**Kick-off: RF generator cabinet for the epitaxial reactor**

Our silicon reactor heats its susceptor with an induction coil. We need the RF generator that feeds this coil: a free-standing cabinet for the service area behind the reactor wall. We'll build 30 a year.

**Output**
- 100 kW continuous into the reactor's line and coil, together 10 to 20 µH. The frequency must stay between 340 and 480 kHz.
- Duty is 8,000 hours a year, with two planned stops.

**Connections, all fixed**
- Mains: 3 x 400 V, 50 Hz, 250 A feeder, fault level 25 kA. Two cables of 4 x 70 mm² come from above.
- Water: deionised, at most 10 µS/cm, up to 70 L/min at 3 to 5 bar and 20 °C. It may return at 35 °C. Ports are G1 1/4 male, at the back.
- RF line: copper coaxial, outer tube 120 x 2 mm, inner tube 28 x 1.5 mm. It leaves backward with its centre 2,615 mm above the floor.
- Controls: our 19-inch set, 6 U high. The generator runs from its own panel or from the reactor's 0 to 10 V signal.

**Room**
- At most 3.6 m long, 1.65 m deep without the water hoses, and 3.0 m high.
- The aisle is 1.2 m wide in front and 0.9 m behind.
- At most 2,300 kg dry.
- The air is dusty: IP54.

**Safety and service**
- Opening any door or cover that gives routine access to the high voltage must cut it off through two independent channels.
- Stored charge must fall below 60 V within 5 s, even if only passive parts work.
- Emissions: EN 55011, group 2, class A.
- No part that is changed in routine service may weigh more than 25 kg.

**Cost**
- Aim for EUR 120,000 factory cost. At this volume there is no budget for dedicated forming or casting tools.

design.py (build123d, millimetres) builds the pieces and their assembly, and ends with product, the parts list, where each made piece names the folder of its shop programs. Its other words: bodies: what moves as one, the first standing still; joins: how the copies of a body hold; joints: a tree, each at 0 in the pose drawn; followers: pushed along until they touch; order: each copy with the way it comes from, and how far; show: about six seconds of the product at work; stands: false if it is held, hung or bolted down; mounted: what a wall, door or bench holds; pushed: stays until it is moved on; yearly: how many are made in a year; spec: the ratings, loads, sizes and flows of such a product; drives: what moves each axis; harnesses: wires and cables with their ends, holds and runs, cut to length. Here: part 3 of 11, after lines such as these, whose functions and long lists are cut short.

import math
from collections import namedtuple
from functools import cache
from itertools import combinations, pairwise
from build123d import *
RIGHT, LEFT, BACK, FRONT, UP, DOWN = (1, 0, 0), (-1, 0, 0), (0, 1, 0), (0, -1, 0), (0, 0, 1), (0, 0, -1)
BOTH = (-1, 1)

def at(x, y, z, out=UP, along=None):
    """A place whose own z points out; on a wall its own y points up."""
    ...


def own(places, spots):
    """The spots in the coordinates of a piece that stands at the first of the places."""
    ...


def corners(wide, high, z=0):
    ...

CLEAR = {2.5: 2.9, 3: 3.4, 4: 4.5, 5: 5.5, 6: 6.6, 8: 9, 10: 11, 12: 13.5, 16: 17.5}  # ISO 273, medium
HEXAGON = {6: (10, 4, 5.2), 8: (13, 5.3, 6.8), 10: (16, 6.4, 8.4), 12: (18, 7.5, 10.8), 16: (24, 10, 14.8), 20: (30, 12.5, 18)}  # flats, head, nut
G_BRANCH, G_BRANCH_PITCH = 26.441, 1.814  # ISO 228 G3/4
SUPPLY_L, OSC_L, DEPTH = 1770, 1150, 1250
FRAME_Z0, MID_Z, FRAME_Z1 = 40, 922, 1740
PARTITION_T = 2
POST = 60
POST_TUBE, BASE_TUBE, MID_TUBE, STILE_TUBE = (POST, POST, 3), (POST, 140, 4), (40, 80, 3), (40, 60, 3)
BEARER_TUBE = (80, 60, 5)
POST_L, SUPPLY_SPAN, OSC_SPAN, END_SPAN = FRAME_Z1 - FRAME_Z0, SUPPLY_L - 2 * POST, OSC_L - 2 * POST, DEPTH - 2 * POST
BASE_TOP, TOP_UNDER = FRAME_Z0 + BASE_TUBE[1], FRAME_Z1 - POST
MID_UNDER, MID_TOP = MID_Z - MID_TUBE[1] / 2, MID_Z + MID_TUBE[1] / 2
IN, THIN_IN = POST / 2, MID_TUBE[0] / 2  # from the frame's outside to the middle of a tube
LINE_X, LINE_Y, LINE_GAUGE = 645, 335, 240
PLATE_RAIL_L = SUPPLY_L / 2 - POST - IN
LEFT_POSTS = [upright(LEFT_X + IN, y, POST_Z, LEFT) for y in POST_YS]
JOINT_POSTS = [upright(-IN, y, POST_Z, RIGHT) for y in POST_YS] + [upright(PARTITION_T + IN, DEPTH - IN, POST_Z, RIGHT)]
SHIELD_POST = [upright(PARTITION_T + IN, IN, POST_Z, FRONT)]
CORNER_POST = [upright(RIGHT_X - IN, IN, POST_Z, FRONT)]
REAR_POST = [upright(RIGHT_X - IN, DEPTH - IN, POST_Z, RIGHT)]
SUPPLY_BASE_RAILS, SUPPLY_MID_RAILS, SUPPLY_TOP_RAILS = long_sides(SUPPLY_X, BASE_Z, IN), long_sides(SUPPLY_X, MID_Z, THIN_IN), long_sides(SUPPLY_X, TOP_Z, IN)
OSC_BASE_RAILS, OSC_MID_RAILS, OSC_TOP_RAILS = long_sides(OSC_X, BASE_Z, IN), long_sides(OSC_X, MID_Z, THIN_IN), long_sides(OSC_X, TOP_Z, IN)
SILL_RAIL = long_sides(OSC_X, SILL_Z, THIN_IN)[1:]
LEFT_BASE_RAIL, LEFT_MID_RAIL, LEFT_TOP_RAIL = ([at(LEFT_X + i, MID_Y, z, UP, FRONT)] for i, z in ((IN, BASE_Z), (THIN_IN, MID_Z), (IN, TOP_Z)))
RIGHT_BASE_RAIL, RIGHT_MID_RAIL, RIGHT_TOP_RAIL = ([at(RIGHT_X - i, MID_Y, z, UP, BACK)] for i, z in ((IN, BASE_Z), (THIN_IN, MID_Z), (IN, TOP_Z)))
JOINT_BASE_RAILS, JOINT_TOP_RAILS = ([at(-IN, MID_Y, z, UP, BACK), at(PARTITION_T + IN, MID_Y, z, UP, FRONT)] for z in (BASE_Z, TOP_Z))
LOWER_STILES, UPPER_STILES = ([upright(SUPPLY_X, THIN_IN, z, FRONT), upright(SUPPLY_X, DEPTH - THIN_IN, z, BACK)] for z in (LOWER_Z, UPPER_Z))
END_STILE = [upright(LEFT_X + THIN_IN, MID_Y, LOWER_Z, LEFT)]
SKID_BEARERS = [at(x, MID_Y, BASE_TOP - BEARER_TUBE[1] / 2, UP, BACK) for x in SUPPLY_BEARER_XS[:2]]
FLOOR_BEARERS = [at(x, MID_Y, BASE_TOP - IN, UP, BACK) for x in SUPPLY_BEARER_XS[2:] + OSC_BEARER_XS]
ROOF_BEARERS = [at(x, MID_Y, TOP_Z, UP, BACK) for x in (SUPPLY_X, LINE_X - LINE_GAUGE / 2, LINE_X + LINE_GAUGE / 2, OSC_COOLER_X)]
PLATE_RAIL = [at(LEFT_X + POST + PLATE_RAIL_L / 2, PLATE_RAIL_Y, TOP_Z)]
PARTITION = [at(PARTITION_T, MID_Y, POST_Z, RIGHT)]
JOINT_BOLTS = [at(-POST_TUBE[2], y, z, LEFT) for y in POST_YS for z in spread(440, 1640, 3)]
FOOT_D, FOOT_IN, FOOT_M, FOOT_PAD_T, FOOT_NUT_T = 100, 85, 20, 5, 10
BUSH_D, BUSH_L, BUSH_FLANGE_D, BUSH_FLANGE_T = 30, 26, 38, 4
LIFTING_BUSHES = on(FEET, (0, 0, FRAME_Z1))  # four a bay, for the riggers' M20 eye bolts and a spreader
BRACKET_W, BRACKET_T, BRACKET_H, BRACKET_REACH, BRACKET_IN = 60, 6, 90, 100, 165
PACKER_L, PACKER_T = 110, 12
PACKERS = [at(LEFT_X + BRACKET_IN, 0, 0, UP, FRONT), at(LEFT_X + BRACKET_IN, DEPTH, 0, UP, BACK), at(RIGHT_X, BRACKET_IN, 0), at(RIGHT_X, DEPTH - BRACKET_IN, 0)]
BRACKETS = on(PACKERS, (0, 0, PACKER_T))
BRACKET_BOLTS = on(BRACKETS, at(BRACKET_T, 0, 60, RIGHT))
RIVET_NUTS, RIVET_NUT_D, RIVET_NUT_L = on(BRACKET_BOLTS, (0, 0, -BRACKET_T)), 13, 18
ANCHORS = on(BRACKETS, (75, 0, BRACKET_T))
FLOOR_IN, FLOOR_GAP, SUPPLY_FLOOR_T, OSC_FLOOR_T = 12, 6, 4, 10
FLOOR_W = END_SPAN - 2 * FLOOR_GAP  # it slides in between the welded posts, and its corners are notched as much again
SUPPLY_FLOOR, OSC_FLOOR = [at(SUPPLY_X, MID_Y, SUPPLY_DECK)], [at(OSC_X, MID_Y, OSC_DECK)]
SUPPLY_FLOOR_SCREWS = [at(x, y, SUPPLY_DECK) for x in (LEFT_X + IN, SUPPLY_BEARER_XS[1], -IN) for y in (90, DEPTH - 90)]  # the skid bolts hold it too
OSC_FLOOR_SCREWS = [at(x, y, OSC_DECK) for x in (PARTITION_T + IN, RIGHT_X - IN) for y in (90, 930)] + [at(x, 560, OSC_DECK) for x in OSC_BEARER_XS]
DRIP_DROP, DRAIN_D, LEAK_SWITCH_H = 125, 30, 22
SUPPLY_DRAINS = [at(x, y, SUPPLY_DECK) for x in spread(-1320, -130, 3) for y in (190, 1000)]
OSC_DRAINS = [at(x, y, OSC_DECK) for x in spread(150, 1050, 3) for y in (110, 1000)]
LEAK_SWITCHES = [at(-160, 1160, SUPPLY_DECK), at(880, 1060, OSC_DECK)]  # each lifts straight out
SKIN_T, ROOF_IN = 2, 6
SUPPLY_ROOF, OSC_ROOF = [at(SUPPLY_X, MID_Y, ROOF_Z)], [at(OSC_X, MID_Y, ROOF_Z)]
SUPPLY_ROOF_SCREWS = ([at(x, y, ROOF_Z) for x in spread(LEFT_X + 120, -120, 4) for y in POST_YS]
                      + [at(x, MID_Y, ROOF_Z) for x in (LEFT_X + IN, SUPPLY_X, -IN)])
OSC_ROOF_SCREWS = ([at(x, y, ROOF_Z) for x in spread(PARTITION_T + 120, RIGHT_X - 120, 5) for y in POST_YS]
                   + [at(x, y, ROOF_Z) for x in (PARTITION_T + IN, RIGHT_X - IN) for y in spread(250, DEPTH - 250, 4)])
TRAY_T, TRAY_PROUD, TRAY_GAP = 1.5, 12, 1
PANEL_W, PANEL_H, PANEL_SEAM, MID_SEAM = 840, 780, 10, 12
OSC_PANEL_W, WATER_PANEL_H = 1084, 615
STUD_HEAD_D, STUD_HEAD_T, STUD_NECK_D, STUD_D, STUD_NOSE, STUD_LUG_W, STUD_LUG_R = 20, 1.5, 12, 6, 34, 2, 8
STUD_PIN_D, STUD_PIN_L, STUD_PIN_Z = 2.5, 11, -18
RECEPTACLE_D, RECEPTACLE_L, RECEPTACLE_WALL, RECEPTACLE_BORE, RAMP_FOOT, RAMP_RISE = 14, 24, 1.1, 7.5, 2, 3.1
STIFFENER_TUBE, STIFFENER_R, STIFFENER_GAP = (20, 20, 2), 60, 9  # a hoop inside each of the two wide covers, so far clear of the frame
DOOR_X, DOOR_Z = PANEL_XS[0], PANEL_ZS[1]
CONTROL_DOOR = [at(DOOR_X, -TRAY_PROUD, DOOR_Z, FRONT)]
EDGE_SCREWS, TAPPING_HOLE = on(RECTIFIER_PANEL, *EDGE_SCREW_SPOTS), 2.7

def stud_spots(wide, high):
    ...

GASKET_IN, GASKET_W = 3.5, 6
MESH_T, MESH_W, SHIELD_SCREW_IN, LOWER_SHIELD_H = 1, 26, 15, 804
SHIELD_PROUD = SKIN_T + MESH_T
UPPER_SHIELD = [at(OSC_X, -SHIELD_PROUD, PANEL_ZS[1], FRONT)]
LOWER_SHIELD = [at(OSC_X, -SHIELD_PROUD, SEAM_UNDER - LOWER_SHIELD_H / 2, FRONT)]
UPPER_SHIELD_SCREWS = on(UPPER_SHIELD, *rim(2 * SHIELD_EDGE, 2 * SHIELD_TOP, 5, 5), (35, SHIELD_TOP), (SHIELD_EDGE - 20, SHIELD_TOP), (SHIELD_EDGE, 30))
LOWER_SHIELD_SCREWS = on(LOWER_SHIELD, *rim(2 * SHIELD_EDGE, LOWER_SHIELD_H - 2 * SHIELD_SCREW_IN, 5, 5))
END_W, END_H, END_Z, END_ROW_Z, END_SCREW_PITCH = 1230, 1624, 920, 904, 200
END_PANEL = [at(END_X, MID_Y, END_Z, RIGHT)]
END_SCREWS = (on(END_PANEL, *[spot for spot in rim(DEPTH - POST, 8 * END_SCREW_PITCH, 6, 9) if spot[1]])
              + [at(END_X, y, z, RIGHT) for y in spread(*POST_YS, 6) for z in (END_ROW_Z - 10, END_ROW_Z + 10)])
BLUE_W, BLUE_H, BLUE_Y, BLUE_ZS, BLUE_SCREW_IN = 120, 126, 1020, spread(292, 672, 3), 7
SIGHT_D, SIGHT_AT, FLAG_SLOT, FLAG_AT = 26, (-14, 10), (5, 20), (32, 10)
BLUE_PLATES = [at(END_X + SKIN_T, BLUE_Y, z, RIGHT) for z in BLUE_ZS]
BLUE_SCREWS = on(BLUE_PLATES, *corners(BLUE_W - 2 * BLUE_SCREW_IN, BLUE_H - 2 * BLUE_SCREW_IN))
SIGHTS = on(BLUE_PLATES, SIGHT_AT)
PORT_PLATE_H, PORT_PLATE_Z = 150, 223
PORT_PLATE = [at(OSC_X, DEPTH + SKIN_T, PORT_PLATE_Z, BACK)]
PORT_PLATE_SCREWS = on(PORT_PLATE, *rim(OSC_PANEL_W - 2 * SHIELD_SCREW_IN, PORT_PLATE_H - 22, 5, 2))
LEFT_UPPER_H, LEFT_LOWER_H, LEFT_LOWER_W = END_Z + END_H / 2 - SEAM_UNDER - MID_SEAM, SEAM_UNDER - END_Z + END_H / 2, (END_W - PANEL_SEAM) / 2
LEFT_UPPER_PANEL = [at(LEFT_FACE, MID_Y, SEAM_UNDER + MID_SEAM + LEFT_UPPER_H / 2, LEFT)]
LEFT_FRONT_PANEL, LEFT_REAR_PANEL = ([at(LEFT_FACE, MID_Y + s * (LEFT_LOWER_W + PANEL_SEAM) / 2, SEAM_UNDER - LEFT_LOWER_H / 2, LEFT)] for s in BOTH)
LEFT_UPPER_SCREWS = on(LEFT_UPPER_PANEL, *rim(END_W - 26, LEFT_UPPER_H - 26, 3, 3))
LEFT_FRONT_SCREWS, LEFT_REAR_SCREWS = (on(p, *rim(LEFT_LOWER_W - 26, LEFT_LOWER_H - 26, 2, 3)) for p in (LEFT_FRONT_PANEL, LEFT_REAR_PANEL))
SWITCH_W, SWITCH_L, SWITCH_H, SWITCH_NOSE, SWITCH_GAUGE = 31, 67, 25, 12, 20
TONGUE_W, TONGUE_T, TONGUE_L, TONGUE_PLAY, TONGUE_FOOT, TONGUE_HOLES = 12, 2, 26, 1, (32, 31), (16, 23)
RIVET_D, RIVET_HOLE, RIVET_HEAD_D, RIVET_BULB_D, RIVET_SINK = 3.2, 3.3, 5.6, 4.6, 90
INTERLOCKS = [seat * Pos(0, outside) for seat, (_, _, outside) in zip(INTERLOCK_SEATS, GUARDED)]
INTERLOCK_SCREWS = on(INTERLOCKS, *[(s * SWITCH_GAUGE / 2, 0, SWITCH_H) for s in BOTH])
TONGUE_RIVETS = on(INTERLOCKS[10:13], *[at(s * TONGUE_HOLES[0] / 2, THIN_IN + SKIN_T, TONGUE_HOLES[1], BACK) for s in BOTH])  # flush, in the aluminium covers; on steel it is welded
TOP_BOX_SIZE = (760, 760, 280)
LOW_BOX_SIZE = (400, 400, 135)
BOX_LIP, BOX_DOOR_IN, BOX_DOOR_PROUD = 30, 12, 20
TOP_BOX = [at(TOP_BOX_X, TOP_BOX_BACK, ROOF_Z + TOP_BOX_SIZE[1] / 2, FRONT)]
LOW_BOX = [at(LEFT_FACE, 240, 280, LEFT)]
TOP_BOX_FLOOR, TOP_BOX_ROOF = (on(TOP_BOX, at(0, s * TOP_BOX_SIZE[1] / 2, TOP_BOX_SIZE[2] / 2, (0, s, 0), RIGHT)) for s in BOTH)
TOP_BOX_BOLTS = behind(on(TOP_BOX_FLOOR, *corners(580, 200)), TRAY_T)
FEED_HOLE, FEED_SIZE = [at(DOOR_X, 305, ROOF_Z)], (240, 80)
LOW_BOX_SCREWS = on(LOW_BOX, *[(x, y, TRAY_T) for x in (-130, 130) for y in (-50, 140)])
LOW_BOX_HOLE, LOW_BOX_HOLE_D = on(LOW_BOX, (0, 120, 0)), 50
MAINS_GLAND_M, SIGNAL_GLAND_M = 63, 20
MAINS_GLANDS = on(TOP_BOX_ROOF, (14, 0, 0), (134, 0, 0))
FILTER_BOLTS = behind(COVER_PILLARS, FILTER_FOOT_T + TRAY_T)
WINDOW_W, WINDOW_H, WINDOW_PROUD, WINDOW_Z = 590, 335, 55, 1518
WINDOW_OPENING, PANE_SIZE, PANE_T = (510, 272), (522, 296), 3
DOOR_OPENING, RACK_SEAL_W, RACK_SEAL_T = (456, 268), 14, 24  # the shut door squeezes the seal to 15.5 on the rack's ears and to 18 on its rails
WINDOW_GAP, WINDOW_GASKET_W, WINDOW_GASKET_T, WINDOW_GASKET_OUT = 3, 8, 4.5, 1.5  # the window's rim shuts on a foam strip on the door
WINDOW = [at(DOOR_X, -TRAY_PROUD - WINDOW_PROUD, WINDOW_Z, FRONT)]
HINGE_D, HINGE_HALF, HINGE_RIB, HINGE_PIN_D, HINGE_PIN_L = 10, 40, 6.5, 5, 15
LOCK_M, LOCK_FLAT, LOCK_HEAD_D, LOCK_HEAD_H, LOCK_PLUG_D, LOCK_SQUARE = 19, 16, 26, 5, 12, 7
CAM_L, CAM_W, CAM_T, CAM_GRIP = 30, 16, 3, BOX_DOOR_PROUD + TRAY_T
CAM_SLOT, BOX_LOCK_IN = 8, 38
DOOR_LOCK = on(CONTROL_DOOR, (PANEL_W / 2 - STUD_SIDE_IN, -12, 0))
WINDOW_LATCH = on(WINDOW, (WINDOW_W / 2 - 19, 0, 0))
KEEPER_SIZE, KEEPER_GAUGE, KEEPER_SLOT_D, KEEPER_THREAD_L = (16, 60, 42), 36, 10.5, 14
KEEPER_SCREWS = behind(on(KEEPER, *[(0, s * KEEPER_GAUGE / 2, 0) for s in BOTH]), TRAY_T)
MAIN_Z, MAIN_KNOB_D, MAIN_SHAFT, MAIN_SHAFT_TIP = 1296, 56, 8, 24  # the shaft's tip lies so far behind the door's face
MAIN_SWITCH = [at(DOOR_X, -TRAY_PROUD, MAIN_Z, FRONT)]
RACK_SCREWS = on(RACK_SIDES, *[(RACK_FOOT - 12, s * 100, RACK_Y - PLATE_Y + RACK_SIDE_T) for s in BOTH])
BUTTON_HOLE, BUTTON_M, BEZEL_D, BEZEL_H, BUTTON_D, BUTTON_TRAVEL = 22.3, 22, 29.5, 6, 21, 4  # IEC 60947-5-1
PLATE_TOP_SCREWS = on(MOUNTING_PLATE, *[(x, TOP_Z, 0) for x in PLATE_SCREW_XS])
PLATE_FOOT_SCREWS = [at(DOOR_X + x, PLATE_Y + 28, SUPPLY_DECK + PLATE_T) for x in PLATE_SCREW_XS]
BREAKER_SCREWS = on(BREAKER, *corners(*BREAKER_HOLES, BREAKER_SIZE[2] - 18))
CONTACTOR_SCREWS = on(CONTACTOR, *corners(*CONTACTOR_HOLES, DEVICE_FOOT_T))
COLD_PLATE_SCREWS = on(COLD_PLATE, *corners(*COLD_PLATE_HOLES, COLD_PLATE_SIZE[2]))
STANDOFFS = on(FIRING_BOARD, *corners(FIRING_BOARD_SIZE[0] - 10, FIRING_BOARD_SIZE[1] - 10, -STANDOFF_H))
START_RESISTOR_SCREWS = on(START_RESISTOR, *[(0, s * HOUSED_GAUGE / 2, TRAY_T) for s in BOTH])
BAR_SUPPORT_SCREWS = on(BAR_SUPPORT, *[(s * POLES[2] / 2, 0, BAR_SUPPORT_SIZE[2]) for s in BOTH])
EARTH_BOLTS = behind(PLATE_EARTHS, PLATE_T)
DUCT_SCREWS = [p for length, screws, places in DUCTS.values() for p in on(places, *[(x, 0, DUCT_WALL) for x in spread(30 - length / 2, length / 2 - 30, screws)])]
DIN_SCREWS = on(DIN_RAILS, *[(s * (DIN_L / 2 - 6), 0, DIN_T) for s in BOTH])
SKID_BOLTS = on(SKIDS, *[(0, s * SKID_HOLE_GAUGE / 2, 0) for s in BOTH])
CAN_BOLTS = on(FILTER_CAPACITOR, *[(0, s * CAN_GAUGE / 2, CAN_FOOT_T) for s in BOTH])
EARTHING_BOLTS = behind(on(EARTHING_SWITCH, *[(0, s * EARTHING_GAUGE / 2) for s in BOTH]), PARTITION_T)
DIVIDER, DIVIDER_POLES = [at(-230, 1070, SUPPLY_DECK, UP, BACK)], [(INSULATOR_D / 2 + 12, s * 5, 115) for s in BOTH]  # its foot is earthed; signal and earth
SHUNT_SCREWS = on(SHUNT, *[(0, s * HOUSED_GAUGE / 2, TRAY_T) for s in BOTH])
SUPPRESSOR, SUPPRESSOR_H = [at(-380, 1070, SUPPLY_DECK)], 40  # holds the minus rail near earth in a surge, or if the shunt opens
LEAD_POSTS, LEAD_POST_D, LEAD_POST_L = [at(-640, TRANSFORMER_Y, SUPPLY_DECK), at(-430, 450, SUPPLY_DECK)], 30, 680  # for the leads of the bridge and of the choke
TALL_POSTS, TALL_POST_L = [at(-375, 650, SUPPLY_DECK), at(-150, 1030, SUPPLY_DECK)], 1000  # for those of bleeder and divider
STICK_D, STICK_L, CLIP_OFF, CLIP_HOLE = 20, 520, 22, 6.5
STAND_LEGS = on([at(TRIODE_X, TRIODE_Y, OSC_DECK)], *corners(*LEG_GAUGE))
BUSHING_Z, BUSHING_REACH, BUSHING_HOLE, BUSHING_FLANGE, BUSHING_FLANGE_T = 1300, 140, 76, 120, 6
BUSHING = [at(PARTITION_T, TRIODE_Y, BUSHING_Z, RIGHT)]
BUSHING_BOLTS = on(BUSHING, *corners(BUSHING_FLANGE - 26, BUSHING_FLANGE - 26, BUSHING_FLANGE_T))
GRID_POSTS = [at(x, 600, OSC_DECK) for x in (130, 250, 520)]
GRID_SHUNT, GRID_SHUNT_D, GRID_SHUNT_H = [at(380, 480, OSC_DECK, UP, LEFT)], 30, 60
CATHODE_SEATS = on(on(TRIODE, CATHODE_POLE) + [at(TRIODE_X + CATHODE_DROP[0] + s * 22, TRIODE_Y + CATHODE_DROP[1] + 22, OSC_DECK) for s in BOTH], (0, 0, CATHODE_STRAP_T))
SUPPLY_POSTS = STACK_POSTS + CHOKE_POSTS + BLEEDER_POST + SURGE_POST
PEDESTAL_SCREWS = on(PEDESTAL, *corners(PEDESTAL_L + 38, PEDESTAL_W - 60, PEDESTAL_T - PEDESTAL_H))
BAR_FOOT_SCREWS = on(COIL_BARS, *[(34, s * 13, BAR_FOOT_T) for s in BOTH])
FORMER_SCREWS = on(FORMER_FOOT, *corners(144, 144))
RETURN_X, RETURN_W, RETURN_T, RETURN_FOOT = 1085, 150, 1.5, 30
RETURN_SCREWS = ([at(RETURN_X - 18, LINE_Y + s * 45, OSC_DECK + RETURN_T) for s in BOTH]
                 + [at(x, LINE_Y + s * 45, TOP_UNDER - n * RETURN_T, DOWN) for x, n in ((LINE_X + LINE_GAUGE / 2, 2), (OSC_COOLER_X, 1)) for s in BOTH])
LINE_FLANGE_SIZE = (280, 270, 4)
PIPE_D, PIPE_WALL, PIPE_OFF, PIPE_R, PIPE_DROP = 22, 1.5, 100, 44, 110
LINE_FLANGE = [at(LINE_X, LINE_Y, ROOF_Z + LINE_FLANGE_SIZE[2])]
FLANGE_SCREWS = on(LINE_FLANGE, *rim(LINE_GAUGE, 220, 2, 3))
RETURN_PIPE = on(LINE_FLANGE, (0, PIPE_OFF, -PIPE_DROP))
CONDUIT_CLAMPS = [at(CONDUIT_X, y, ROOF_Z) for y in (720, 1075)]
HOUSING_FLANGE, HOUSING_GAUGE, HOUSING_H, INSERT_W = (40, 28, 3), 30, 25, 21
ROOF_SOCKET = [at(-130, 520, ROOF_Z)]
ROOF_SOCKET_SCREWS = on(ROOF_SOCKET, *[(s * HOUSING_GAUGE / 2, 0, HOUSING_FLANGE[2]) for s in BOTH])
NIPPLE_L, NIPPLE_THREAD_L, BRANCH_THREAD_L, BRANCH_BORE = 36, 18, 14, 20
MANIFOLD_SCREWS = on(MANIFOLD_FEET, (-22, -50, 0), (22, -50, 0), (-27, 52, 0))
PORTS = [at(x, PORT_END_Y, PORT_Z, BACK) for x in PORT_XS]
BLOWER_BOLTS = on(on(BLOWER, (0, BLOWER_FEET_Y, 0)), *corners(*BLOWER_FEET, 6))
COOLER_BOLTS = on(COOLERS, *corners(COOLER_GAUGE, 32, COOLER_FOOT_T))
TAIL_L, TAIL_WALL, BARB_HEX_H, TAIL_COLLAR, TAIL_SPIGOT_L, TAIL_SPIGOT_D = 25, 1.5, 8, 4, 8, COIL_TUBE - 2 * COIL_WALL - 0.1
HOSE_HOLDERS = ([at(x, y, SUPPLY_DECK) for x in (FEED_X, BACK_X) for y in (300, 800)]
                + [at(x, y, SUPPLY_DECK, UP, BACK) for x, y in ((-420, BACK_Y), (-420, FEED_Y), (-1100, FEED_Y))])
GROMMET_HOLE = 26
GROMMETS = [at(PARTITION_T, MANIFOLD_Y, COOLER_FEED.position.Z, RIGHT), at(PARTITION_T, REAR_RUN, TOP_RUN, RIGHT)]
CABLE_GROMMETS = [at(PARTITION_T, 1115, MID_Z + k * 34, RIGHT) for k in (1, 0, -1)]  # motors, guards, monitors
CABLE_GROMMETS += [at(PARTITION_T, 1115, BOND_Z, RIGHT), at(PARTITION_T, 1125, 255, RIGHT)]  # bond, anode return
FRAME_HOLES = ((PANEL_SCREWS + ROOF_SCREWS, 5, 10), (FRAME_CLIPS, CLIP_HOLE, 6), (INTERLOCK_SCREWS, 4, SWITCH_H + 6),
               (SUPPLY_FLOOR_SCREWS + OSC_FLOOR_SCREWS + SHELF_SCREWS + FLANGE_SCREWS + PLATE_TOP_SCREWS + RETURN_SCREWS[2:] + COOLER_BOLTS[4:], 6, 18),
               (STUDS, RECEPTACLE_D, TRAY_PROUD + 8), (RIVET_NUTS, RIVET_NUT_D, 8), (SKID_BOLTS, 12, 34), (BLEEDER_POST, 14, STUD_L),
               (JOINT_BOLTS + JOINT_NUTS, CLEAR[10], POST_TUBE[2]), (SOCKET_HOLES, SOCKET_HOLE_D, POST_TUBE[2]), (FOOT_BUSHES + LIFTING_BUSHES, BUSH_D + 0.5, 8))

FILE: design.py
SUPPLY_FLOOR_HOLES = ((SUPPLY_FLOOR_SCREWS, CLEAR[6]), (SKID_BOLTS, CLEAR[12]), (HOSE_HOLDERS, CLIP_HOLE), (SHUNT_SCREWS, 5), (PLATE_FOOT_SCREWS + COOLER_BOLTS[:4], 6),
                      (CAN_BOLTS + SUPPRESSOR, 8), (SUPPLY_POSTS + DIVIDER + LEAD_POSTS + TALL_POSTS, 10), (SUPPLY_DRAINS, DRAIN_D), (LEAK_SWITCHES[:1], G_BRANCH))
OSC_FLOOR_HOLES = ((OSC_FLOOR_SCREWS, CLEAR[6]), (PEDESTAL_SCREWS + BAR_FOOT_SCREWS + FORMER_SCREWS + MANIFOLD_SCREWS + RETURN_SCREWS[:2], 6),
                   (BLOWER_BOLTS, 8), (STAND_LEGS + GRID_POSTS + GRID_SHUNT + CATHODE_SEATS[1:], 10), (OSC_DRAINS, DRAIN_D), (LEAK_SWITCHES[1:], G_BRANCH))
PLATE_HOLES = ((PLATE_TOP_SCREWS, CLEAR[6]), (STANDOFFS, 3), (BREAKER_SCREWS + DIN_SCREWS[:-2] + DUCT_SCREWS + START_RESISTOR_SCREWS, 5),
               (CONTACTOR_SCREWS + COLD_PLATE_SCREWS + RACK_SCREWS + BAR_SUPPORT_SCREWS, 6), (EARTH_BOLTS, 8))


# ---------------------------------------------------------------- Features
STANDING, CUT = (Align.CENTER, Align.CENTER, Align.MIN), Mode.SUBTRACT


def rod(d, z0, z1, mode=Mode.ADD):
    with Locations((0, 0, z0)):
        Cylinder(d / 2, z1 - z0, align=STANDING, mode=mode)


def block(wide, deep, z0, z1, mode=Mode.ADD):
    with Locations((0, 0, z0)):
        Box(wide, deep, z1 - z0, align=STANDING, mode=mode)


def hexagon(flats, z0, z1, mode=Mode.ADD):
    with BuildSketch(Plane.XY.offset(z0)) as section:
        RegularPolygon(flats / 2, 6, major_radius=False)
    extrude(section.sketch, z1 - z0, mode=mode)


def turned(*profile):
    """Revolves a profile of (radius, z) about z."""
    with BuildSketch(Plane.XZ) as section:
        Polygon(*profile, align=None)
    revolve(section.sketch.faces(), Axis.Z)


def drill(spots, d, depth):
    """Holes that start at the spots and run along their -z."""
    if spots:
        with Locations(*spots):
            rod(d, -depth, 0, CUT)


def pierce(spots, d, z0, z1):
    """Holes along z under the spots, whichever way these face."""
    with Locations(*[(s.position.X, s.position.Y) if isinstance(s, Location) else s[:2] for s in spots]):
        rod(d, z0, z1, CUT)


def plate(wide, high, t, corner=3, centre=(0, 0), top=0, mode=Mode.ADD):
    with BuildSketch(Plane.XY.offset(top)) as outline:
        with Locations(centre):
            RectangleRounded(wide, high, corner)
    extrude(outline.sketch, -t, mode=mode)


def folded(plane, points, t, r=None):
    """The section of a folded sheet: one face runs through the points, the metal lies to its left, and r is the inner radius."""
    r, points = r or t, [Vector(p) for p in points]
    ways = [(b - a).normalized() for a, b in zip(points, points[1:])]
    lefts = [Vector(-w.Y, w.X) for w in (ways[0], *ways, ways[-1])]
    others = [p + (a + b) * t / (1 + a.dot(b)) for p, a, b in zip(points, lefts, lefts[1:])]
    with BuildSketch(plane) as section:
        Polygon(*points, *others[::-1], align=None)
        for point, other, a, b in zip(points[1:], others[1:], ways, ways[1:]):
            outer, inner = (point, other) if a.cross(b).Z > 0 else (other, point)
            fillet(section.vertices().sort_by_distance(inner)[0], r)
            fillet(section.vertices().sort_by_distance(outer)[0], r + t)
    return section.sketch


def tray(wide, high, deep):
    """A sheet with four flanges toward -z and open, relieved corners."""
    for plane, across, along in ((Plane.XZ, wide, high), (Plane.YZ, high, wide)):
        extrude(folded(plane, [(across / 2, -deep), (across / 2, 0), (-across / 2, 0), (-across / 2, -deep)], TRAY_T), along / 2 - 2 * TRAY_T, both=True)


def box_section(plane, tube):
    wide, high, wall = tube
    with BuildSketch(plane) as section:
        RectangleRounded(wide, high, 2 * wall)
        RectangleRounded(wide - 2 * wall, high - 2 * wall, wall, mode=CUT)
    return section.sketch


def tube_along(path, d, wall):
    with BuildSketch(Plane(path @ 0, z_dir=path % 0)) as section:
        Circle(d / 2)
        Circle(d / 2 - wall, mode=CUT)
    sweep(section.sketch, path)


def bent_tube(points, radius, d, wall):
    with BuildPart() as tube:
        with BuildLine() as path:
            FilletPolyline(*points, radius=radius)
        tube_along(path.wire(), d, wall)
    return tube.part


def ring(outer, inner, z0, z1):
    with BuildPart() as sleeve:
        rod(outer, z0, z1)
        rod(inner, z0, z1, CUT)
    return sleeve.part


def hose_tail(size, depth):
    """A tail on z = 0 whose bore runs so deep under it."""
    rod(size[0], -2, TAIL_L)
    rod(size[0] - 2 * TAIL_WALL, -depth, TAIL_L, CUT)


def flat_panel(wide, high, t, place, holes):
    with BuildPart() as panel:
        plate(wide, high, t)
        for spots, d in holes:
            pierce(own(place, spots), d, -t, 0)
    return panel.part


def flat_bar(wide, long, t, place, holes):
    with BuildPart() as bar:
        block(wide, long, -t, 0)
        for spots, d in holes:
            pierce(own(place, spots), d, -t, 0)
    return bar.part


# ---------------------------------------------------------------- Fasteners
@cache
def make_pan_screw(d, length):
    head_d, head_h = {2.5: (5, 2.1), 3: (5.6, 2.4), 3.5: (7, 2.6), 4: (8, 3.1), 5: (9.5, 3.7), 6: (12, 4.6)}[d]
    with BuildPart() as screw:
        rod(head_d, 0, head_h)
        chamfer(screw.edges().sort_by(Axis.Z)[-1], 0.35 * head_h)
        rod(d, -length, 0)
        with Locations(Rot(0, 0, 0), Rot(0, 0, 90)):
            block(d, 0.22 * d, 0.45 * head_h, head_h, CUT)
    return screw.part


@cache
def make_cap_screw(d, length):
    head_d, key = {4: (7, 3), 5: (8.5, 4), 6: (10, 5), 8: (13, 6), 10: (16, 8)}[d]
    with BuildPart() as screw:
        rod(head_d, 0, d)
        rod(d, -length, 0)
        hexagon(key, 0.45 * d, d, CUT)
    return screw.part


@cache
def make_bolt(d, length):
    with BuildPart() as bolt:
        hexagon(HEXAGON[d][0], 0, HEXAGON[d][1])
        rod(d, -length, 0)
    return bolt.part


@cache
def make_nut(d, high=None, flats=None):
    high = high or HEXAGON[d][2]
    with BuildPart() as nut:
        hexagon(flats or HEXAGON[d][0], 0, high)
        rod(d, 0, high, CUT)
    return nut.part


def make_threaded_rod(d, length):
    with BuildPart() as stud:
        rod(d, -length, 0)
    return stud.part


def make_module_screw():
    with BuildPart() as screw:
        add(make_cap_screw(6, 16))
        rod(14, 0, 1.5)
    return screw.part


def make_eye_bolt():
    with BuildPart() as eye:  # DIN 580 M16
        rod(35, 0, 13)
        rod(16, -27, 0)
        with Locations(at(0, 0, 32, FRONT)):
            Torus(24.5, 7)
    return eye.part

# ---------------------------------------------------------------- Frames
MEMBERS = {"Left post": (POST_TUBE, POST_L, LEFT_POSTS), "Joint post": (POST_TUBE, POST_L, JOINT_POSTS), "Shield post": (POST_TUBE, POST_L, SHIELD_POST),
           "Corner post": (POST_TUBE, POST_L, CORNER_POST), "Rear post": (POST_TUBE, POST_L, REAR_POST),
           "Supply base rail": (BASE_TUBE, SUPPLY_SPAN, SUPPLY_BASE_RAILS), "Oscillator base rail": (BASE_TUBE, OSC_SPAN, OSC_BASE_RAILS),
           "Left base rail": (BASE_TUBE, END_SPAN, LEFT_BASE_RAIL), "Joint base rail": (BASE_TUBE, END_SPAN, JOINT_BASE_RAILS),
           "Right base rail": (BASE_TUBE, END_SPAN, RIGHT_BASE_RAIL),
           "Skid bearer": (BEARER_TUBE, END_SPAN, SKID_BEARERS), "Floor bearer": (POST_TUBE, END_SPAN, FLOOR_BEARERS),
           "Sill rail": (STILE_TUBE, OSC_SPAN, SILL_RAIL),
           "Supply middle rail": (MID_TUBE, SUPPLY_SPAN, SUPPLY_MID_RAILS), "Oscillator middle rail": (MID_TUBE, OSC_SPAN, OSC_MID_RAILS),
           "Left middle rail": (MID_TUBE, END_SPAN, LEFT_MID_RAIL), "Right middle rail": (MID_TUBE, END_SPAN, RIGHT_MID_RAIL),
           "Supply top rail": (POST_TUBE, SUPPLY_SPAN, SUPPLY_TOP_RAILS), "Shield top rail": (POST_TUBE, OSC_SPAN, OSC_TOP_RAILS[:1]),
           "Oscillator top rail": (POST_TUBE, OSC_SPAN, OSC_TOP_RAILS[1:]),
           "Left top rail": (POST_TUBE, END_SPAN, LEFT_TOP_RAIL), "Joint top rail": (POST_TUBE, END_SPAN, JOINT_TOP_RAILS),
           "Right top rail": (POST_TUBE, END_SPAN, RIGHT_TOP_RAIL),
           "Lower stile": (STILE_TUBE, MID_UNDER - BASE_TOP, LOWER_STILES), "Upper stile": (STILE_TUBE, TOP_UNDER - MID_TOP, UPPER_STILES),
           "End stile": (STILE_TUBE, MID_UNDER - BASE_TOP, END_STILE),
           "Roof bearer": (POST_TUBE, END_SPAN, ROOF_BEARERS), "Plate bearer": (POST_TUBE, PLATE_RAIL_L, PLATE_RAIL)}


def member_spots(name, spots, depth):
    """Those spots, in the member's coordinates, whose axis runs into one of its copies at that depth."""
    (wide, high, _), length, places = MEMBERS[name]
    found = {}
    for spot in (s for place in places for s in own([place], spots)):
        tip = (spot * Pos(0, 0, 1 - depth)).position
        if abs(tip.X) < length / 2 and abs(tip.Y) < wide / 2 and abs(tip.Z) < high / 2:
            found[tuple(round(v, 1) for v in tip)] = spot
    return list(found.values())


def make_member(name):
    """A frame tube along x, with the tapped and plain holes that fall on it."""
    tube, length, places = MEMBERS[name]
    with BuildPart() as member:
        extrude(box_section(Plane.YZ, tube), length / 2, both=True)
        for spots, d, depth in FRAME_HOLES:
            drill(member_spots(name, spots, depth), d, depth)
        if name == "Upper stile":
            with BuildSketch(own(places, DOOR_LOCK)[0] * at(0, 0, -CAM_GRIP - CAM_SLOT / 2, RIGHT)):
                RectangleRounded(2 * CAM_L + 6, CAM_SLOT, 2.5)  # for the door lock's cam
            extrude(amount=CAM_L, mode=CUT)
    return member.part


def make_foot_bush():
    with BuildPart() as bush:
        rod(BUSH_D, -BUSH_L, 0)
        rod(BUSH_FLANGE_D, 0, BUSH_FLANGE_T)
        rod(FOOT_M, -BUSH_L, BUSH_FLANGE_T, CUT)
    return bush.part


def make_rivet_nut():
    return ring(RIVET_NUT_D, 10, -RIVET_NUT_L, 0)  # its fold behind the wall is left out


def make_levelling_foot():
    with BuildPart() as foot:
        turned((0, FOOT_PAD_T), (FOOT_D / 2, FOOT_PAD_T), (FOOT_D / 2, 10), (FOOT_D / 2 - 6, 14), (18, 18), (0, 18))
        rod(FOOT_D - 4, 0, FOOT_PAD_T)  # pad
        hexagon(24, 18, 25)
        rod(FOOT_M, 25, 100)
        hexagon(HEXAGON[FOOT_M][0], FRAME_Z0 - BUSH_FLANGE_T - FOOT_NUT_T, FRAME_Z0 - BUSH_FLANGE_T)  # its lock nut, ISO 4035
    return foot.part


def make_floor_bracket():
    with BuildPart() as bracket:
        extrude(folded(Plane.XZ, [(0, BRACKET_H), (0, 0), (BRACKET_REACH, 0)], BRACKET_T, 8), BRACKET_W / 2, both=True)
        drill(own(BRACKETS, BRACKET_BOLTS[:1]), CLEAR[10], BRACKET_T)
        drill(own(BRACKETS, ANCHORS[:1]), CLEAR[12], BRACKET_T)
    return bracket.part


def make_bracket_packer():
    with BuildPart() as packer:
        with Locations((PACKER_L / 2, 0)):
            block(PACKER_L, BRACKET_W, 0, PACKER_T)
        pierce(own(PACKERS, ANCHORS[:1]), CLEAR[12], 0, PACKER_T)
    return packer.part


def make_floor_anchor():
    with BuildPart() as anchor:  # only what stands above the floor
        rod(12, -BRACKET_T - PACKER_T, 20)
        rod(24, 0, 2.5)
        hexagon(18, 2.5, 13)
    return anchor.part


def floor_panel(long, t, place, holes):
    with BuildPart() as floor:
        add(flat_panel(long - 2 * FLOOR_IN, FLOOR_W, t, place, holes))
        for post in corners(long, DEPTH):
            plate(2 * (POST + FLOOR_GAP), 2 * (POST + 2 * FLOOR_GAP), t, 4, post, mode=CUT)  # clear of the post's welds
    return floor.part


def make_supply_floor():
    with BuildPart() as floor:
        add(floor_panel(SUPPLY_L, SUPPLY_FLOOR_T, SUPPLY_FLOOR, SUPPLY_FLOOR_HOLES))
        plate(2 * (STILE_TUBE[0] + FLOOR_GAP), STILE_TUBE[1] + 2 * FLOOR_GAP, SUPPLY_FLOOR_T, 4, (-SUPPLY_L / 2, 0), mode=CUT)  # round the end stile
    return floor.part


def make_oscillator_floor():
    return floor_panel(OSC_L, OSC_FLOOR_T, OSC_FLOOR, OSC_FLOOR_HOLES)


def make_drip_tray(span):
    """Welded tight all round into the base frame, whose rails are its walls."""
    with BuildPart() as pan:
        block(span, END_SPAN, -SKIN_T, 0)
    return pan.part


def make_leak_switch():
    foot = SKIN_T + 1 - DRIP_DROP
    with BuildPart() as switch:
        hexagon(32, 0, 10)
        rod(24, 10, LEAK_SWITCH_H)  # terminal head
        rod(G_BRANCH, -BRANCH_THREAD_L, 0)
        rod(8, foot, 0)
        rod(22, foot, foot + 12)  # float
    return switch.part


def make_partition():
    return flat_panel(DEPTH - 2 * FLOOR_IN, POST_L - 2 * ROOF_IN, PARTITION_T, PARTITION,
                      ((JOINT_BOLTS, CLEAR[10]), (BUSHING, BUSHING_HOLE), (BUSHING_BOLTS + EARTHING_BOLTS, CLEAR[8]), (GROMMETS + CABLE_GROMMETS, GROMMET_HOLE)))


# ---------------------------------------------------------------- Skin
def make_supply_roof():
    with BuildPart() as roof:
        plate(SUPPLY_L - 2 * ROOF_IN, DEPTH - 2 * ROOF_IN, SKIN_T)
        pierce(own(SUPPLY_ROOF, SUPPLY_ROOF_SCREWS), CLEAR[5], -SKIN_T, 0)
        pierce(own(SUPPLY_ROOF, TOP_BOX_BOLTS), CLEAR[8], -SKIN_T, 0)
        pierce(own(SUPPLY_ROOF, LIFTING_BUSHES[:4]), BUSH_FLANGE_D + 2, -SKIN_T, 0)
        pierce(own(SUPPLY_ROOF, ROOF_SOCKET_SCREWS), 3, -SKIN_T, 0)
        plate(INSERT_W + 1, INSERT_W + 1, SKIN_T, 1, own(SUPPLY_ROOF, ROOF_SOCKET)[0].position, mode=CUT)
        plate(*FEED_SIZE, SKIN_T, 20, own(SUPPLY_ROOF, FEED_HOLE)[0].position, mode=CUT)
    return roof.part


def make_oscillator_roof():
    with BuildPart() as roof:
        add(flat_panel(OSC_L - 2 * ROOF_IN, DEPTH - 2 * ROOF_IN, SKIN_T, OSC_ROOF,
                       ((OSC_ROOF_SCREWS, CLEAR[5]), (FLANGE_SCREWS, CLEAR[6]), (RETURN_PIPE, PIPE_D + 8), (CONDUIT_CLAMPS, CLEAR[8]), (LIFTING_BUSHES[4:], BUSH_FLANGE_D + 2))))
        plate(LINE_GAUGE - POST, RETURN_W + 10, SKIN_T, 5, own(OSC_ROOF, LINE_FLANGE)[0].position - (0, 0, LINE_FLANGE_SIZE[2]), mode=CUT)  # for the line and its return link
    return roof.part


def shield_panel(wide, high, place, holes, rivets):
    with BuildPart() as panel:
        add(flat_panel(wide, high, SKIN_T, place, holes))
        with Locations(*own(place, rivets)):
            CounterSinkHole(RIVET_HOLE / 2, RIVET_HEAD_D / 2, SKIN_T, RIVET_SINK)
    return panel.part


def make_upper_shield():
    return shield_panel(OSC_PANEL_W, PANEL_H, UPPER_SHIELD, [(UPPER_SHIELD_SCREWS, CLEAR[5])], TONGUE_RIVETS[:2])


def make_lower_shield():
    return shield_panel(OSC_PANEL_W, LOWER_SHIELD_H, LOWER_SHIELD, [(LOWER_SHIELD_SCREWS, CLEAR[5])], TONGUE_RIVETS[2:4])


def make_end_panel():
    return shield_panel(END_W, END_H, END_PANEL, ((END_SCREWS, CLEAR[5]), (BLUE_SCREWS, TAPPING_HOLE), (SIGHTS, SIGHT_D + 6)), TONGUE_RIVETS[4:])


def make_shield_gasket(wide, high, place, screws):
    with BuildPart() as gasket:
        plate(wide - 4, high - 4, MESH_T, top=-SKIN_T)
        plate(wide - 2 * MESH_W, high - 2 * MESH_W, MESH_T, top=-SKIN_T, mode=CUT)
        if place is END_PANEL:
            plate(wide - 4, 44, MESH_T, centre=(0, END_ROW_Z - END_Z), top=-SKIN_T)  # over the middle rail
        pierce(own(place, screws), 6, -SHIELD_PROUD, 0)
    return gasket.part


def make_port_plate():
    return flat_panel(OSC_PANEL_W, PORT_PLATE_H, SKIN_T, PORT_PLATE, ((PORT_PLATE_SCREWS, CLEAR[5]), (PORTS, 45)))


def make_left_upper_panel():
    return flat_panel(END_W, LEFT_UPPER_H, SKIN_T, LEFT_UPPER_PANEL, [(LEFT_UPPER_SCREWS, CLEAR[5])])


def make_left_front_panel():
    return flat_panel(LEFT_LOWER_W, LEFT_LOWER_H, SKIN_T, LEFT_FRONT_PANEL,
                      ((LEFT_FRONT_SCREWS, CLEAR[5]), (LOW_BOX_SCREWS, CLEAR[6]), (LOW_BOX_HOLE, LOW_BOX_HOLE_D), (DIN_SCREWS[-2:], 5)))


def make_left_rear_panel():
    return flat_panel(LEFT_LOWER_W, LEFT_LOWER_H, SKIN_T, LEFT_REAR_PANEL, [(LEFT_REAR_SCREWS, CLEAR[5])])


def make_monitor_plate():
    with BuildPart() as face:
        plate(BLUE_W, BLUE_H, SKIN_T)
        drill(own(BLUE_PLATES, BLUE_SCREWS[:4]), 4, SKIN_T)
        drill([SIGHT_AT], SIGHT_D + 1, SKIN_T)
        plate(*FLAG_SLOT, SKIN_T, 2, FLAG_AT, mode=CUT)
    return face.part


def stud_holes(spots):
    """Each with the quarter notch in which the stud's lug turns."""
    with BuildSketch(*[Pos(*spot) for spot in spots]) as hole:
        Circle(STUD_LUG_R)
        with Locations((-STUD_LUG_W / 2, -STUD_LUG_W / 2)):
            Rectangle(STUD_HEAD_D, STUD_HEAD_D, align=Align.MIN, mode=Mode.INTERSECT)
        Circle(STUD_NECK_D / 2 + 0.2)
    extrude(hole.sketch, -TRAY_T, mode=CUT)


def make_tray_panel(wide, high, screws=()):
    with BuildPart() as panel:
        tray(wide, high, TRAY_PROUD - TRAY_GAP)
        stud_holes(stud_spots(wide, high))
        drill(screws, TAPPING_HOLE, TRAY_T)
    return panel.part


def stiffener_corners(wide, high):
    """The hoop's middle line; its ends leave a root gap in the middle of a short side, and are welded."""
    return [(i * wide / 2, y, -STIFFENER_TUBE[1] / 2) for i, y in ((1, 0.5), (1, high / 2), (-1, high / 2), (-1, -high / 2), (1, -high / 2), (1, -0.5))]


def make_stiffener(wide, high):
    with BuildPart() as hoop:
        with BuildLine() as path:
            FilletPolyline(*stiffener_corners(wide, high), radius=STIFFENER_R)
        sweep(box_section(Plane(stiffener_corners(wide, high)[0], RIGHT, BACK), STIFFENER_TUBE), path.wire())
    return hoop.part


def make_tray_gasket(wide, high, proud=TRAY_PROUD):
    with BuildPart() as gasket:
        plate(wide - 2 * GASKET_IN, high - 2 * GASKET_IN, proud - TRAY_T, 8, top=-TRAY_T)
        plate(wide - 2 * (GASKET_IN + GASKET_W), high - 2 * (GASKET_IN + GASKET_W), proud, 2, mode=CUT)
    return gasket.part


def make_stud_receptacle():
    top, crest, room = -TRAY_PROUD, -TRAY_PROUD - RAMP_FOOT - RAMP_RISE, RECEPTACLE_D - 2 * RECEPTACLE_WALL
    with BuildPart() as receptacle:
        rod(RECEPTACLE_D, crest, top)
        with BuildSketch(*[Plane.YZ.rotated((0, 0, a)) for a in (135, 315)]):
            Polygon((-2, crest), (1.75, crest + RAMP_RISE), (RECEPTACLE_D / 2, crest + RAMP_RISE), (RECEPTACLE_D / 2, crest), align=None)  # two ramps
        extrude(amount=RECEPTACLE_D / 2, mode=CUT)
        with Locations(*[(s * RECEPTACLE_D / 4, s * RECEPTACLE_D / 4) for s in BOTH]):
            block(RECEPTACLE_D / 2, RECEPTACLE_D / 2, crest - 4, top)  # two stops
        rod(room + 0.2, top - RECEPTACLE_L, top, Mode.INTERSECT)
        add(ring(RECEPTACLE_D, room, top - RECEPTACLE_L, top))  # its fold behind the wall is left out
        rod(RECEPTACLE_D, top - RECEPTACLE_L, top - RECEPTACLE_L + 1)
        rod(RECEPTACLE_BORE, crest - 4, top, CUT)
        block(STUD_PIN_L + 0.6, STUD_PIN_D + 0.9, crest - 4, top, CUT)  # the pin's way in
        block(STUD_PIN_D + 0.2, STUD_PIN_L + 0.6, crest - 4, crest, CUT)
        with Locations(at(0, 0, STUD_PIN_Z, BACK)):
            Cylinder(STUD_PIN_D / 2 + 0.05, STUD_PIN_L + 0.6, mode=CUT)  # its seat
    return receptacle.part


def make_quarter_turn_stud():
    with BuildPart() as stud:
        rod(15, STUD_HEAD_T, STUD_HEAD_T + 4)
        chamfer(stud.edges().sort_by(Axis.Z)[-1], 1.2)
        block(1.8, 16, STUD_HEAD_T + 2, STUD_HEAD_T + 4, CUT)
        rod(STUD_HEAD_D, 0.05, STUD_HEAD_T)
        rod(STUD_NECK_D, -8, 1)
        with Locations((STUD_LUG_R / 2, 0)):
            block(STUD_LUG_R - 0.6, STUD_LUG_W - 0.2, -TRAY_T, 1)
        rod(STUD_NECK_D + 1.4, -TRAY_T - 1.1, -TRAY_T - 0.2)  # spring ring
        rod(STUD_D, -STUD_NOSE, 0)
        chamfer(stud.edges().sort_by(Axis.Z)[0], 1.5)
        with Locations(at(0, 0, STUD_PIN_Z, BACK)):
            Cylinder(STUD_PIN_D / 2, STUD_PIN_L)
    return stud.part


def make_interlock_switch():
    with BuildPart() as body:
        plate(SWITCH_W, SWITCH_L, SWITCH_H, 2, (0, SWITCH_NOSE - SWITCH_L / 2), SWITCH_H)
        drill(own(INTERLOCKS, INTERLOCK_SCREWS[:2]), 4.3, SWITCH_H)
        with Locations(at(0, THIN_IN, SWITCH_H / 2, BACK)):
            block(TONGUE_W + 2 * TONGUE_PLAY, TONGUE_T + 2 * TONGUE_PLAY, -TONGUE_L - 3 * TONGUE_PLAY, 0, CUT)
    return body.part


def make_interlock_tongue():
    under, (wide, top) = (SWITCH_H - TONGUE_T) / 2, TONGUE_FOOT
    with BuildPart() as tongue:
        extrude(folded(Plane.YZ, [(THIN_IN - TONGUE_L, under), (THIN_IN, under), (THIN_IN, top)], TONGUE_T), wide / 2, both=True)
        with Locations(*[(s * (TONGUE_W + wide) / 2, THIN_IN - 3 * TONGUE_T - TONGUE_L / 2) for s in BOTH]):
            block(wide, TONGUE_L, 0, top, CUT)
        with Locations((0, THIN_IN - TONGUE_L + 6)):
            block(TONGUE_W / 2, 6, 0, top, CUT)  # the switch's cam hooks in here
        drill(own(INTERLOCKS[10:], TONGUE_RIVETS[:2]), RIVET_HOLE, SKIN_T + TONGUE_T)
    return tongue.part


def make_tongue_rivet():
    grip, sink = SKIN_T + TONGUE_T, (RIVET_HEAD_D - RIVET_D) / 2 / math.tan(math.radians(RIVET_SINK / 2))
    with BuildPart() as rivet:  # as set, with its mandrel
        turned((0, 0), (RIVET_HEAD_D / 2, 0), (RIVET_D / 2, -sink), (RIVET_D / 2, -grip), (RIVET_BULB_D / 2, -grip), (RIVET_BULB_D / 2, -grip - 2),
               (RIVET_D / 2, -grip - RIVET_D), (0, -grip - RIVET_D))
    return rivet.part


# ---------------------------------------------------------------- Doors, window and boxes
def lock_holes(spots):
    with BuildSketch(*spots) as hole:
        Circle(LOCK_M / 2 + 0.1)
        Rectangle(LOCK_M + 1, LOCK_FLAT + 0.2, mode=Mode.INTERSECT)
    extrude(hole.sketch, -TRAY_T, mode=CUT)


def make_control_door():
    with BuildPart() as door:
        tray(PANEL_W, PANEL_H, TRAY_PROUD - TRAY_GAP)
        plate(*DOOR_OPENING, TRAY_T, 4, (0, WINDOW_Z - DOOR_Z), mode=CUT)
        stud_holes(stud_spots(PANEL_W, PANEL_H)[2:])
        drill(own(CONTROL_DOOR, MAIN_SWITCH), BUTTON_HOLE, TRAY_T)
        pierce(own(CONTROL_DOOR, KEEPER_SCREWS), CLEAR[4], -TRAY_T, 0)
        lock_holes(own(CONTROL_DOOR, DOOR_LOCK))
    return door.part


def make_rack_seal():
    with BuildPart() as seal:
        plate(DOOR_OPENING[0] + 2 * RACK_SEAL_W, DOOR_OPENING[1] + 2 * RACK_SEAL_W, RACK_SEAL_T, 8)
        plate(*DOOR_OPENING, RACK_SEAL_T, 4, mode=CUT)
    return seal.part


def make_window_gasket():
    wide, high = WINDOW_W + 2 * WINDOW_GASKET_OUT, WINDOW_H + 2 * WINDOW_GASKET_OUT
    with BuildPart() as gasket:
        plate(wide, high, WINDOW_GASKET_T, 2, top=WINDOW_GASKET_T - WINDOW_PROUD)
        plate(wide - 2 * WINDOW_GASKET_W, high - 2 * WINDOW_GASKET_W, WINDOW_PROUD, 1, mode=CUT)
    return gasket.part


def make_window_frame():
    with BuildPart() as frame:
        tray(WINDOW_W, WINDOW_H, WINDOW_PROUD - WINDOW_GAP)
        for turn, across, along in ((0, WINDOW_W, WINDOW_H), (90, WINDOW_H, WINDOW_W)):
            with Locations(*[Rot(0, 0, turn) * Pos(s * (across - TRAY_T) / 2, 0) for s in BOTH]):
                block(TRAY_T, along - 2 * TRAY_T - 0.2, WINDOW_GAP - WINDOW_PROUD, -2 * TRAY_T - 1)  # the flanges meet corner to corner, and are welded tight
        plate(*WINDOW_OPENING, TRAY_T, 8, mode=CUT)
        lock_holes(own(WINDOW, WINDOW_LATCH))
        with Locations((WINDOW_W / 2, 8, -CAM_GRIP)):
            block(8, 40, -CAM_SLOT, 1, CUT)  # the cam passes here
    return frame.part


def make_window_pane():
    with BuildPart() as pane:
        plate(*PANE_SIZE, PANE_T, 6)
    return pane.part


def make_window_keeper():
    with BuildPart() as keeper:
        plate(*KEEPER_SIZE, 3, top=KEEPER_SIZE[2])
        with Locations((-KEEPER_SIZE[0] / 2, 0, WINDOW_PROUD - CAM_GRIP)):
            block(2 * KEEPER_SLOT_D, KEEPER_SIZE[1], -CAM_SLOT, 0, CUT)
        drill([at(0, s * KEEPER_GAUGE / 2, 0, DOWN) for s in BOTH], 4, KEEPER_THREAD_L)
    return keeper.part


def make_hinge_half(pin):
    way = -1 if pin else 1
    with BuildPart() as half:
        turned((0, 0), (HINGE_D / 2, 0), (HINGE_D / 2, way * (HINGE_HALF - 3)), (2, way * HINGE_HALF), (0, way * HINGE_HALF))
        with Locations((HINGE_RIB / 2, 0, way * (HINGE_HALF / 2 - 1))):
            Box(HINGE_RIB, 7, HINGE_HALF - 5)  # welding rib
        if pin:
            rod(HINGE_PIN_D, 0, HINGE_PIN_L)
        else:
            rod(HINGE_PIN_D + 0.2, 0, HINGE_PIN_L + 1, CUT)
    return half.part


def make_lock_barrel():
    with BuildPart() as barrel:
        rod(LOCK_M, 0.2 - CAM_GRIP, 0)
        block(LOCK_M, LOCK_FLAT, -CAM_GRIP, 0, Mode.INTERSECT)
        turned((0, 0), (LOCK_HEAD_D / 2, 0), (LOCK_HEAD_D / 2, 3), (LOCK_HEAD_D / 2 - 2, LOCK_HEAD_H), (0, LOCK_HEAD_H))
        rod(LOCK_PLUG_D + 0.2, -CAM_GRIP, LOCK_HEAD_H, CUT)
        rod(17.4, 1, LOCK_HEAD_H, CUT)
    return barrel.part


def make_lock_plug(wing=False):
    with BuildPart() as plug:
        rod(17, 1.05, LOCK_HEAD_H + 0.5)
        rod(LOCK_PLUG_D, -CAM_GRIP, 2)
        block(LOCK_SQUARE, LOCK_SQUARE, -CAM_GRIP - CAM_T, -CAM_GRIP)
        if wing:
            plate(10, 46, 22, 4, top=LOCK_HEAD_H + 22.5)
        else:
            block(2.3, 7.8, -12, LOCK_HEAD_H + 1, CUT)  # keyway
    return plug.part

def make_lock_cam():
    with BuildPart() as cam:
        plate(CAM_L + CAM_W / 2, CAM_W, CAM_T, CAM_W / 2 - 1, ((CAM_L - CAM_W / 2) / 2, 0), -CAM_GRIP)
        chamfer(cam.edges().group_by(Axis.Z)[-1], CAM_T - 1)  # lead-in, which draws the door on its seal
        block(LOCK_SQUARE, LOCK_SQUARE, -CAM_GRIP - CAM_T, -CAM_GRIP, CUT)
        hexagon(11, -CAM_GRIP - CAM_T - 4, -CAM_GRIP - CAM_T)  # its captive screw
    return cam.part


def make_key():
    with BuildPart() as key:
        block(2, 7.5, -11.9, 24)
        with Locations(at(0, 0, 34, RIGHT)):
            Cylinder(12, 2)
            drill([(0, 6, 1)], 5, 2)
    return key.part


def make_main_switch_rosette():
    with BuildPart() as rosette:
        turned((0, 0), (MAIN_KNOB_D / 2 + 3, 0), (MAIN_KNOB_D / 2 + 3, 12), (MAIN_KNOB_D / 2, 15), (0, 15))
        rod(BUTTON_M, -12, 0)
        rod(14.2, -12, 15, CUT)
    return rosette.part


def make_main_switch_knob():
    with BuildPart() as knob:
        rod(MAIN_KNOB_D, 15.2, 28)
        fillet(knob.edges().sort_by(Axis.Z)[-1], 4)
        plate(16, MAIN_KNOB_D - 2, 26, 6, top=46)
        rod(14, -13, 16)
        rod(20, -MAIN_SHAFT_TIP - 8, -12.2)  # door coupling
        block(MAIN_SHAFT + 1.2, MAIN_SHAFT + 1.2, -MAIN_SHAFT_TIP - 8, 2 - MAIN_SHAFT_TIP, CUT)
    return knob.part


def box_shell(size):
    wide, high, deep = size
    half = wide / 2
    extrude(folded(Plane.XZ, [(BOX_LIP - half, deep), (-half, deep), (-half, 0), (half, 0), (half, deep), (half - BOX_LIP, deep)], TRAY_T), high / 2, both=True)


def box_end(size):
    tray(size[0] - 2 * TRAY_T, size[2] - 2 * TRAY_T, BOX_LIP)


def make_top_box_shell():
    with BuildPart() as shell:
        box_shell(TOP_BOX_SIZE)
        pierce(own(TOP_BOX, FILTER_BOLTS), CLEAR[8], 0, TRAY_T)
    return shell.part


def make_top_box_floor():
    with BuildPart() as end:
        box_end(TOP_BOX_SIZE)
        pierce(own(TOP_BOX_FLOOR, TOP_BOX_BOLTS), CLEAR[8], -TRAY_T, 0)
        plate(*FEED_SIZE, TRAY_T, 20, own(TOP_BOX_FLOOR, FEED_HOLE)[0].position, mode=CUT)
    return end.part


def make_top_box_roof():
    with BuildPart() as end:
        box_end(TOP_BOX_SIZE)
        drill(own(TOP_BOX_ROOF, MAINS_GLANDS), MAINS_GLAND_M + 0.5, TRAY_T)
    return end.part


def make_low_box_shell():
    with BuildPart() as shell:
        box_shell(LOW_BOX_SIZE)
        pierce(own(LOW_BOX, LOW_BOX_SCREWS), CLEAR[6], 0, TRAY_T)
        pierce(own(LOW_BOX, DIN_SCREWS[-2:]), CLEAR[5], 0, TRAY_T)
        pierce(own(LOW_BOX, LOW_BOX_HOLE), LOW_BOX_HOLE_D, 0, TRAY_T)
    return shell.part
